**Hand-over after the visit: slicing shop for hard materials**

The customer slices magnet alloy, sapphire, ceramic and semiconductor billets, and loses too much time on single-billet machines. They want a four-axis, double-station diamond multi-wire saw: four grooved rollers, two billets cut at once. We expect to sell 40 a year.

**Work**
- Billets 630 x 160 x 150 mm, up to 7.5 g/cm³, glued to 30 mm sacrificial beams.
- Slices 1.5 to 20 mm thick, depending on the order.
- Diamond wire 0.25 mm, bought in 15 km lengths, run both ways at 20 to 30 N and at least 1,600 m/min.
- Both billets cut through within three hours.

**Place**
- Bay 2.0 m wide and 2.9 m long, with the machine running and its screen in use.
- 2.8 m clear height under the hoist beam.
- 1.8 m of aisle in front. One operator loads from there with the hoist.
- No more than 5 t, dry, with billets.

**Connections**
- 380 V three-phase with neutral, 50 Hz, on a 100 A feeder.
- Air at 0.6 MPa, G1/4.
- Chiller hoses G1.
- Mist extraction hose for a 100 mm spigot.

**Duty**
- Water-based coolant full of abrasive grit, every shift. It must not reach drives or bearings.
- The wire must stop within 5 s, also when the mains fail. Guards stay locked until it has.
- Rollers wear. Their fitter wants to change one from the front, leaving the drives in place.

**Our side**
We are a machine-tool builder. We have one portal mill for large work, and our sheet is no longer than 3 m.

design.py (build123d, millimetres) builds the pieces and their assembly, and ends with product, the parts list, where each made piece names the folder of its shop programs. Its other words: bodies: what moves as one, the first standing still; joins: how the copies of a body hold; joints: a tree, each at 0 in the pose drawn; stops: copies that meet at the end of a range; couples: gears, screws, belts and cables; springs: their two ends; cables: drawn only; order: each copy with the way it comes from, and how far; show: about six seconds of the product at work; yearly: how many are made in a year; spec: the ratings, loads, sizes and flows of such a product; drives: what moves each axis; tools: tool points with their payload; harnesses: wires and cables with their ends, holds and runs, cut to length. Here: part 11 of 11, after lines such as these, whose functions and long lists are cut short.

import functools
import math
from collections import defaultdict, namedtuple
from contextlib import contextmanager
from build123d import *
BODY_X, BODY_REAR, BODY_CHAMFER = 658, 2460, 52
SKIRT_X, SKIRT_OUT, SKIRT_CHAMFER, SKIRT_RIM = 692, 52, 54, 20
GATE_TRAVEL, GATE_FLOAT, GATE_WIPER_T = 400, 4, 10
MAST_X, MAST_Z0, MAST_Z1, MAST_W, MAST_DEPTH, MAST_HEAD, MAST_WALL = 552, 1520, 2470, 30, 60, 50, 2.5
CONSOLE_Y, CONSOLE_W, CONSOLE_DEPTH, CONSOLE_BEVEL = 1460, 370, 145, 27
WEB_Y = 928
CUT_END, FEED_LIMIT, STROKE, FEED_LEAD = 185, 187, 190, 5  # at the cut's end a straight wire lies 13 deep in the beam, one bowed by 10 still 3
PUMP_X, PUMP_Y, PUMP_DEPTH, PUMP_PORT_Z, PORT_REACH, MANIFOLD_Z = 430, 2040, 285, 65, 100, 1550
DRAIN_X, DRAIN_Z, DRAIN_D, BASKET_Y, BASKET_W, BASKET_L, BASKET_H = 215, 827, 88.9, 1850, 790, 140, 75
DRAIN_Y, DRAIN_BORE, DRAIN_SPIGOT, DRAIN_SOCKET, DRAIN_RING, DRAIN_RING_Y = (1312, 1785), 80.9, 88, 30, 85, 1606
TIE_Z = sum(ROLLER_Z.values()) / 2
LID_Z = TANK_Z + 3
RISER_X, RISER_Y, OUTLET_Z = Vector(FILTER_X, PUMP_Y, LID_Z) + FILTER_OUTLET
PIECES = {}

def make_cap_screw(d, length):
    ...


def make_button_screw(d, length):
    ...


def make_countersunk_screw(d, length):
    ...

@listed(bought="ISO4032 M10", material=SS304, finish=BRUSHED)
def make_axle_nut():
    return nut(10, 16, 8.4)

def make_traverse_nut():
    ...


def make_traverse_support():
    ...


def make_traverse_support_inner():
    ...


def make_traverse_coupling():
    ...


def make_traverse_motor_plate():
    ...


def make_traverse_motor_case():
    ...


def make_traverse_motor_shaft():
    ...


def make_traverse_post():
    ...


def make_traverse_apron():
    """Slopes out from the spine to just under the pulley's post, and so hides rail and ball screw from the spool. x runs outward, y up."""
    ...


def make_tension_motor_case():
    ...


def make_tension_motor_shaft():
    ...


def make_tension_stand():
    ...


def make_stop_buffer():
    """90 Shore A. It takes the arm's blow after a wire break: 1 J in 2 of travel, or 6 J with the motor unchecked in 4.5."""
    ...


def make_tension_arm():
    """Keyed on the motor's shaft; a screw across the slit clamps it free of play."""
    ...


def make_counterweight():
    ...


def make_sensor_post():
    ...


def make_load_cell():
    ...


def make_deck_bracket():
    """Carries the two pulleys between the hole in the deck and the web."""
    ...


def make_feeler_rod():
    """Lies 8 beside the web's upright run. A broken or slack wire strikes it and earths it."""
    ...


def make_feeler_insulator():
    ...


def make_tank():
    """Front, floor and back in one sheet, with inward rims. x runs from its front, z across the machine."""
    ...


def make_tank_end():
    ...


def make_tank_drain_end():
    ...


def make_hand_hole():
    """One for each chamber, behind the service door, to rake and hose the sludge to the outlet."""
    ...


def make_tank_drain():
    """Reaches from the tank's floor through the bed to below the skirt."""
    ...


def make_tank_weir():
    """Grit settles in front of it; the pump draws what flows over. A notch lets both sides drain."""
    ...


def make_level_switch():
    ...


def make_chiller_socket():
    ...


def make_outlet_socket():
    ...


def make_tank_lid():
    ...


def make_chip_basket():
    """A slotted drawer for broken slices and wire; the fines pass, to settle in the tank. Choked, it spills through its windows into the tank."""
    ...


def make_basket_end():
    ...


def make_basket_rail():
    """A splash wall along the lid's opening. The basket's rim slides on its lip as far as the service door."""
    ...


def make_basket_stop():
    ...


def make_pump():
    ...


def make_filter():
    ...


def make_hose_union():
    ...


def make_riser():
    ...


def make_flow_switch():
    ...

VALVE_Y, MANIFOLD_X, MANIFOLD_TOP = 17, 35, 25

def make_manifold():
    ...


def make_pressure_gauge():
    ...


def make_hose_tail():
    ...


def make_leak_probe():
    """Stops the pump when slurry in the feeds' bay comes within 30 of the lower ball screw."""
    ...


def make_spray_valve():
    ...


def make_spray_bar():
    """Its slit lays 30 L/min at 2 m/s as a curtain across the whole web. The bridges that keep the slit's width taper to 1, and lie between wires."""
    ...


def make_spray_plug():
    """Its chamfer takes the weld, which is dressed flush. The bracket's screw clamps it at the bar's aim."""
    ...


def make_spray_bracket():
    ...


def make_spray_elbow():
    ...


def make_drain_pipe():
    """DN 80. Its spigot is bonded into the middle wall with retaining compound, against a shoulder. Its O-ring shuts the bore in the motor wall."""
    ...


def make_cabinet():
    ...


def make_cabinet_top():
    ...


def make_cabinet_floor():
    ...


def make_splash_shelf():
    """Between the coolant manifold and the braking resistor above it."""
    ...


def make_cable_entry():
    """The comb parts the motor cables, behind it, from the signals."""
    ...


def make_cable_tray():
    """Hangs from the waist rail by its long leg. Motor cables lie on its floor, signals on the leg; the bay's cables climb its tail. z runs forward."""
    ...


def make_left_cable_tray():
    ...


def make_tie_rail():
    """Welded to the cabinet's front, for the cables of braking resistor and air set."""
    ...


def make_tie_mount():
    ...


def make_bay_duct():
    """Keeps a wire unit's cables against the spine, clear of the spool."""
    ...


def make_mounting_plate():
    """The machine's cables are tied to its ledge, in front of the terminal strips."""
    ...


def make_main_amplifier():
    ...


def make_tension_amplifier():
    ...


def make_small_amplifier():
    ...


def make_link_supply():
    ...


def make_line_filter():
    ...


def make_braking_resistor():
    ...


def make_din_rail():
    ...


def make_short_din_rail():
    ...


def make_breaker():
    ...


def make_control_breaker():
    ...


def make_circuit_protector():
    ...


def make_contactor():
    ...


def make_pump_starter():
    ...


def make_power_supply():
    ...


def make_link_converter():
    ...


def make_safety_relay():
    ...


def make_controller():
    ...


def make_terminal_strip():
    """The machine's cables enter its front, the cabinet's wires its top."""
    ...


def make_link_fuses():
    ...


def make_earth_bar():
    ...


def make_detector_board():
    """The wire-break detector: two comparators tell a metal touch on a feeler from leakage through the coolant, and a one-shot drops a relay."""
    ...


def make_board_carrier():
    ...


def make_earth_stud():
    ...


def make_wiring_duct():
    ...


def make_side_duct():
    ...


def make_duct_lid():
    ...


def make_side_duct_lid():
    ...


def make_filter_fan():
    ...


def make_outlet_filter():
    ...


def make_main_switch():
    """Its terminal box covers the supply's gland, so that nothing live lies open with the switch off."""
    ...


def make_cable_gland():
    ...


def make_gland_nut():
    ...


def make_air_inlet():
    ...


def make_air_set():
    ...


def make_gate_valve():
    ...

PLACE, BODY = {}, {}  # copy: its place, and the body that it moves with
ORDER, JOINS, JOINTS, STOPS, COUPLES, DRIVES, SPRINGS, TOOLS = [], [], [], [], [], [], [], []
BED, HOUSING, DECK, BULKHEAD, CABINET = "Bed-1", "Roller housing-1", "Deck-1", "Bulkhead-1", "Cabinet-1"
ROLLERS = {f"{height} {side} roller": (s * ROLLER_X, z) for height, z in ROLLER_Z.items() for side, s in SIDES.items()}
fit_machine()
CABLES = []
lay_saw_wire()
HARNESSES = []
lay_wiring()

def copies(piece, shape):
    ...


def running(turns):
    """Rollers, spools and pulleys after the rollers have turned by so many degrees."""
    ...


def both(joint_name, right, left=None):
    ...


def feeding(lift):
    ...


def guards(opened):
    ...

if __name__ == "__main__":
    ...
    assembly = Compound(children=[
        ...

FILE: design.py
        *copies("Traverse nut", make_traverse_nut()),  # Traverse nut
        *copies("Traverse support", make_traverse_support()),  # Traverse support
        *copies("Traverse support inner", make_traverse_support_inner()),  # Traverse support inner
        *copies("Traverse coupling", make_traverse_coupling()),  # Traverse coupling
        *copies("Traverse motor plate", make_traverse_motor_plate()),  # Traverse motor plate
        *copies("Traverse motor case", make_traverse_motor_case()),  # Traverse motor case
        *copies("Traverse motor shaft", make_traverse_motor_shaft()),  # Traverse motor shaft
        *copies("Traverse post", make_traverse_post()),  # Traverse post
        *copies("Traverse apron", make_traverse_apron()),  # Traverse apron
        *copies("Tension motor case", make_tension_motor_case()),  # Tension motor case
        *copies("Tension motor shaft", make_tension_motor_shaft()),  # Tension motor shaft
        *copies("Tension stand", make_tension_stand()),  # Tension stand
        *copies("Stop buffer", make_stop_buffer()),  # Stop buffer
        *copies("Tension arm", make_tension_arm()),  # Tension arm

        *copies("Counterweight", make_counterweight()),  # Counterweight
        *copies("Sensor post", make_sensor_post()),  # Sensor post
        *copies("Load cell", make_load_cell()),  # Load cell
        *copies("Deck bracket", make_deck_bracket()),  # Deck bracket
        *copies("Feeler rod", make_feeler_rod()),  # Feeler rod
        *copies("Feeler insulator", make_feeler_insulator()),  # Feeler insulator
        *copies("Tank", make_tank()),  # Tank
        *copies("Tank end", make_tank_end()),  # Tank end
        *copies("Tank drain end", make_tank_drain_end()),  # Tank drain end
        *copies("Hand hole", make_hand_hole()),  # Hand hole
        *copies("Tank drain", make_tank_drain()),  # Tank drain
        *copies("Tank weir", make_tank_weir()),  # Tank weir
        *copies("Level switch", make_level_switch()),  # Level switch
        *copies("Chiller socket", make_chiller_socket()),  # Chiller socket
        *copies("Outlet socket", make_outlet_socket()),  # Outlet socket
        *copies("Tank lid", make_tank_lid()),  # Tank lid
        *copies("Chip basket", make_chip_basket()),  # Chip basket
        *copies("Basket end", make_basket_end()),  # Basket end
        *copies("Basket rail", make_basket_rail()),  # Basket rail
        *copies("Basket stop", make_basket_stop()),  # Basket stop
        *copies("Pump", make_pump()),  # Pump
        *copies("Filter", make_filter()),  # Filter
        *copies("Hose union", make_hose_union()),  # Hose union
        *copies("Riser", make_riser()),  # Riser
        *copies("Flow switch", make_flow_switch()),  # Flow switch
        *copies("Manifold", make_manifold()),  # Manifold
        *copies("Pressure gauge", make_pressure_gauge()),  # Pressure gauge
        *copies("Hose tail", make_hose_tail()),  # Hose tail
        *copies("Leak probe", make_leak_probe()),  # Leak probe
        *copies("Spray valve", make_spray_valve()),  # Spray valve
        *copies("Spray bar", make_spray_bar()),  # Spray bar
        *copies("Spray plug", make_spray_plug()),  # Spray plug
        *copies("Spray bracket", make_spray_bracket()),  # Spray bracket
        *copies("Spray elbow", make_spray_elbow()),  # Spray elbow
        *copies("Drain pipe", make_drain_pipe()),  # Drain pipe
        *copies("Cabinet", make_cabinet()),  # Cabinet
        *copies("Cabinet top", make_cabinet_top()),  # Cabinet top
        *copies("Cabinet floor", make_cabinet_floor()),  # Cabinet floor
        *copies("Splash shelf", make_splash_shelf()),  # Splash shelf
        *copies("Cable entry", make_cable_entry()),  # Cable entry
        *copies("Cable tray", make_cable_tray()),  # Cable tray
        *copies("Left cable tray", make_left_cable_tray()),  # Left cable tray
        *copies("Tie rail", make_tie_rail()),  # Tie rail
        *copies("Tie mount", make_tie_mount()),  # Tie mount
        *copies("Bay duct", make_bay_duct()),  # Bay duct
        *copies("Mounting plate", make_mounting_plate()),  # Mounting plate
        *copies("Main amplifier", make_main_amplifier()),  # Main amplifier
        *copies("Tension amplifier", make_tension_amplifier()),  # Tension amplifier
        *copies("Small amplifier", make_small_amplifier()),  # Small amplifier
        *copies("Link supply", make_link_supply()),  # Link supply
        *copies("Line filter", make_line_filter()),  # Line filter
        *copies("Braking resistor", make_braking_resistor()),  # Braking resistor
        *copies("Din rail", make_din_rail()),  # Din rail
        *copies("Short din rail", make_short_din_rail()),  # Short din rail
        *copies("Breaker", make_breaker()),  # Breaker
        *copies("Control breaker", make_control_breaker()),  # Control breaker
        *copies("Circuit protector", make_circuit_protector()),  # Circuit protector
        *copies("Contactor", make_contactor()),  # Contactor
        *copies("Pump starter", make_pump_starter()),  # Pump starter
        *copies("Power supply", make_power_supply()),  # Power supply
        *copies("Link converter", make_link_converter()),  # Link converter
        *copies("Safety relay", make_safety_relay()),  # Safety relay
        *copies("Controller", make_controller()),  # Controller
        *copies("Terminal strip", make_terminal_strip()),  # Terminal strip
        *copies("Link fuses", make_link_fuses()),  # Link fuses
        *copies("Earth bar", make_earth_bar()),  # Earth bar
        *copies("Detector board", make_detector_board()),  # Detector board
        *copies("Board carrier", make_board_carrier()),  # Board carrier
        *copies("Earth stud", make_earth_stud()),  # Earth stud
        *copies("Wiring duct", make_wiring_duct()),  # Wiring duct
        *copies("Side duct", make_side_duct()),  # Side duct
        *copies("Duct lid", make_duct_lid()),  # Duct lid
        *copies("Side duct lid", make_side_duct_lid()),  # Side duct lid
        *copies("Filter fan", make_filter_fan()),  # Filter fan
        *copies("Outlet filter", make_outlet_filter()),  # Outlet filter
        *copies("Main switch", make_main_switch()),  # Main switch
        *copies("Cable gland", make_cable_gland()),  # Cable gland
        *copies("Gland nut", make_gland_nut()),  # Gland nut
        *copies("Air inlet", make_air_inlet()),  # Air inlet
        *copies("Air set", make_air_set()),  # Air set
        *copies("Gate valve", make_gate_valve()),  # Gate valve
        *copies("Button screw M4x6", make_button_screw(4, 6)),  # Button screw M4x6
        *copies("Button screw M4x10", make_button_screw(4, 10)),  # Button screw M4x10
        *copies("Button screw M5x8", make_button_screw(5, 8)),  # Button screw M5x8
        *copies("Button screw M5x10", make_button_screw(5, 10)),  # Button screw M5x10
        *copies("Button screw M5x12", make_button_screw(5, 12)),  # Button screw M5x12
        *copies("Button screw M6x10", make_button_screw(6, 10)),  # Button screw M6x10
        *copies("Button screw M6x16", make_button_screw(6, 16)),  # Button screw M6x16
        *copies("Button screw M6x20", make_button_screw(6, 20)),  # Button screw M6x20
        *copies("Cap screw M3x12", make_cap_screw(3, 12)),  # Cap screw M3x12
        *copies("Cap screw M3x20", make_cap_screw(3, 20)),  # Cap screw M3x20
        *copies("Cap screw M4x12", make_cap_screw(4, 12)),  # Cap screw M4x12
        *copies("Cap screw M4x16", make_cap_screw(4, 16)),  # Cap screw M4x16
        *copies("Cap screw M4x20", make_cap_screw(4, 20)),  # Cap screw M4x20
        *copies("Cap screw M4x25", make_cap_screw(4, 25)),  # Cap screw M4x25
        *copies("Cap screw M4x30", make_cap_screw(4, 30)),  # Cap screw M4x30
        *copies("Cap screw M5x6", make_cap_screw(5, 6)),  # Cap screw M5x6
        *copies("Cap screw M5x10", make_cap_screw(5, 10)),  # Cap screw M5x10
        *copies("Cap screw M5x20", make_cap_screw(5, 20)),  # Cap screw M5x20
        *copies("Cap screw M5x25", make_cap_screw(5, 25)),  # Cap screw M5x25
        *copies("Cap screw M5x35", make_cap_screw(5, 35)),  # Cap screw M5x35
        *copies("Cap screw M5x40", make_cap_screw(5, 40)),  # Cap screw M5x40
        *copies("Cap screw M6x10", make_cap_screw(6, 10)),  # Cap screw M6x10
        *copies("Cap screw M6x12", make_cap_screw(6, 12)),  # Cap screw M6x12
        *copies("Cap screw M6x16", make_cap_screw(6, 16)),  # Cap screw M6x16
        *copies("Cap screw M6x20", make_cap_screw(6, 20)),  # Cap screw M6x20
        *copies("Cap screw M6x25", make_cap_screw(6, 25)),  # Cap screw M6x25
        *copies("Cap screw M6x30", make_cap_screw(6, 30)),  # Cap screw M6x30
        *copies("Cap screw M6x40", make_cap_screw(6, 40)),  # Cap screw M6x40
        *copies("Cap screw M8x16", make_cap_screw(8, 16)),  # Cap screw M8x16
        *copies("Cap screw M8x20", make_cap_screw(8, 20)),  # Cap screw M8x20
        *copies("Cap screw M8x25", make_cap_screw(8, 25)),  # Cap screw M8x25
        *copies("Cap screw M8x30", make_cap_screw(8, 30)),  # Cap screw M8x30
        *copies("Cap screw M8x35", make_cap_screw(8, 35)),  # Cap screw M8x35
        *copies("Cap screw M10x25", make_cap_screw(10, 25)),  # Cap screw M10x25
        *copies("Cap screw M10x30", make_cap_screw(10, 30)),  # Cap screw M10x30
        *copies("Cap screw M10x40", make_cap_screw(10, 40)),  # Cap screw M10x40
        *copies("Cap screw M12x35", make_cap_screw(12, 35)),  # Cap screw M12x35
        *copies("Cap screw M12x50", make_cap_screw(12, 50)),  # Cap screw M12x50
        *copies("Cap screw M12x60", make_cap_screw(12, 60)),  # Cap screw M12x60
        *copies("Cap screw M16x35", make_cap_screw(16, 35)),  # Cap screw M16x35
        *copies("Cap screw M16x55", make_cap_screw(16, 55)),  # Cap screw M16x55
        *copies("Cap screw M16x75", make_cap_screw(16, 75)),  # Cap screw M16x75
        *copies("Countersunk screw M5x10", make_countersunk_screw(5, 10)),  # Countersunk screw M5x10
        *copies("Countersunk screw M8x20", make_countersunk_screw(8, 20)),  # Countersunk screw M8x20
    ])

product = {
    "name": "Four-roller double-station diamond multi-wire saw",
    "yearly": 40,

    "pieces": PIECES,
    "bodies": {body: [copy for copy in BODY if BODY[copy] == body] for body in dict.fromkeys(BODY.values())},
    "joins": JOINS,
    "joints": sorted(JOINTS, key=lambda j: (j["on"] != "frame", j["on"] == "hood")),
    "stops": STOPS,
    "couples": COUPLES,
    "springs": SPRINGS,
    "drives": DRIVES,
    "tools": TOOLS,  # rated for a billet of magnet alloy
    # Air, 0.6 MPa: inlet, air set, dump valve, gate valve, two cylinders; at 0.1 MPa to four distributors, eight labyrinths and two air wipes.
    # Coolant, 120 L/min: tank, pump, hose, filter, flow switch, manifold, four valves and hoses, spray bars, trough, drain pipes, basket.
    #   Either drain alone takes it all. What passes the table arms' bellows leaves the rear bay by the leak-off hose.
    #   The tank's drain and the two tails of the bed's tray go to the shop's waste line, the exhaust to its mist extraction.
    # Grease: pump, a divider on each saddle, four blocks and the ball nut; by hand gun at the four distributors and on the traverses.
    "cables": CABLES,
    "harnesses": [harness.entry() for harness in HARNESSES],
    "order": ORDER,
    "show": [
        {"move": {"gate": -GATE_TRAVEL, "screen": 45}, "seconds": 0.6},
        {"move": guards(1), "seconds": 1},
        {"move": {**running(1080), **feeding(100), **both("traverse", 80), **both("tension arm", 10, -10)}, "seconds": 1.5},
        {"move": {**running(360), **feeding(CUT_END), **both("traverse", -80), **both("tension arm", -10, 10)}, "seconds": 1.5},
        {"move": {**running(720), **feeding(0), **both("traverse", 0), **both("tension arm", 0)}, "seconds": 0.9},
        {"move": guards(0), "seconds": 0.8},
        {"move": {"gate": 0, "screen": 0}, "seconds": 0.5},
    ],
    # The wire runs at up to 1800 m/min and 39 N. A cut takes 150 minutes at 1 mm/min, and gives 126 slices 9.7 thick.
    "spec": {
        "grams": 4400000,
        "size": [SKIRT_X + BODY_X + CONSOLE_DEPTH + 11, BODY_REAR + 2 * SKIRT_OUT, MAST_Z1],
        "volts": 380, "watts": 38000, "rpm": 3200, "bar": 2, "range_c": [20, 25],
        "wetted": [HOUSING, DECK, BULKHEAD, "Hood shell-1", "Table-1", "Table-2", "Tank-1", "Manifold-1", "Spray bar-1"], "meets": ["water"],
        "flows": [{"of": "water", "bar": 2, "in": [PUMP_X, PUMP_Y, LID_Z - PUMP_DEPTH + 5], "out": [RISER_X + 100, RISER_Y + VALVE_Y, MANIFOLD_Z], "bore": 12},
                  {"of": "water", "bar": 0, "in": [DRAIN_X, DRAIN_Y[0] + 5, DRAIN_Z], "out": [DRAIN_X, DRAIN_Y[1] - 5, DRAIN_Z], "bore": 80}],
        # The finest web, 370 turns at 30 N, on each roller; a billet of magnet alloy and the bowed web on each table
        "loads": [*({"on": f"Roller core-{k}", "newtons": 16000, "at": [x, WEB_Y, z], "way": [math.copysign(1, -x), 0, math.copysign(1, TIE_Z - z)]}
                    for k, (x, z) in enumerate(ROLLERS.values(), 1)),
                  *({"on": tool["on"], "newtons": 2500, "way": [0, 0, -1]} for tool in TOOLS), {"in": "Manifold-1", "bar": 2}],
        "mates": [["Chiller socket-1", "G1"], ["Chiller socket-2", "G1"], ["Air inlet-1", "G1/4"], ["Exhaust bend-1", "duct spigot 100"]],
    },
}
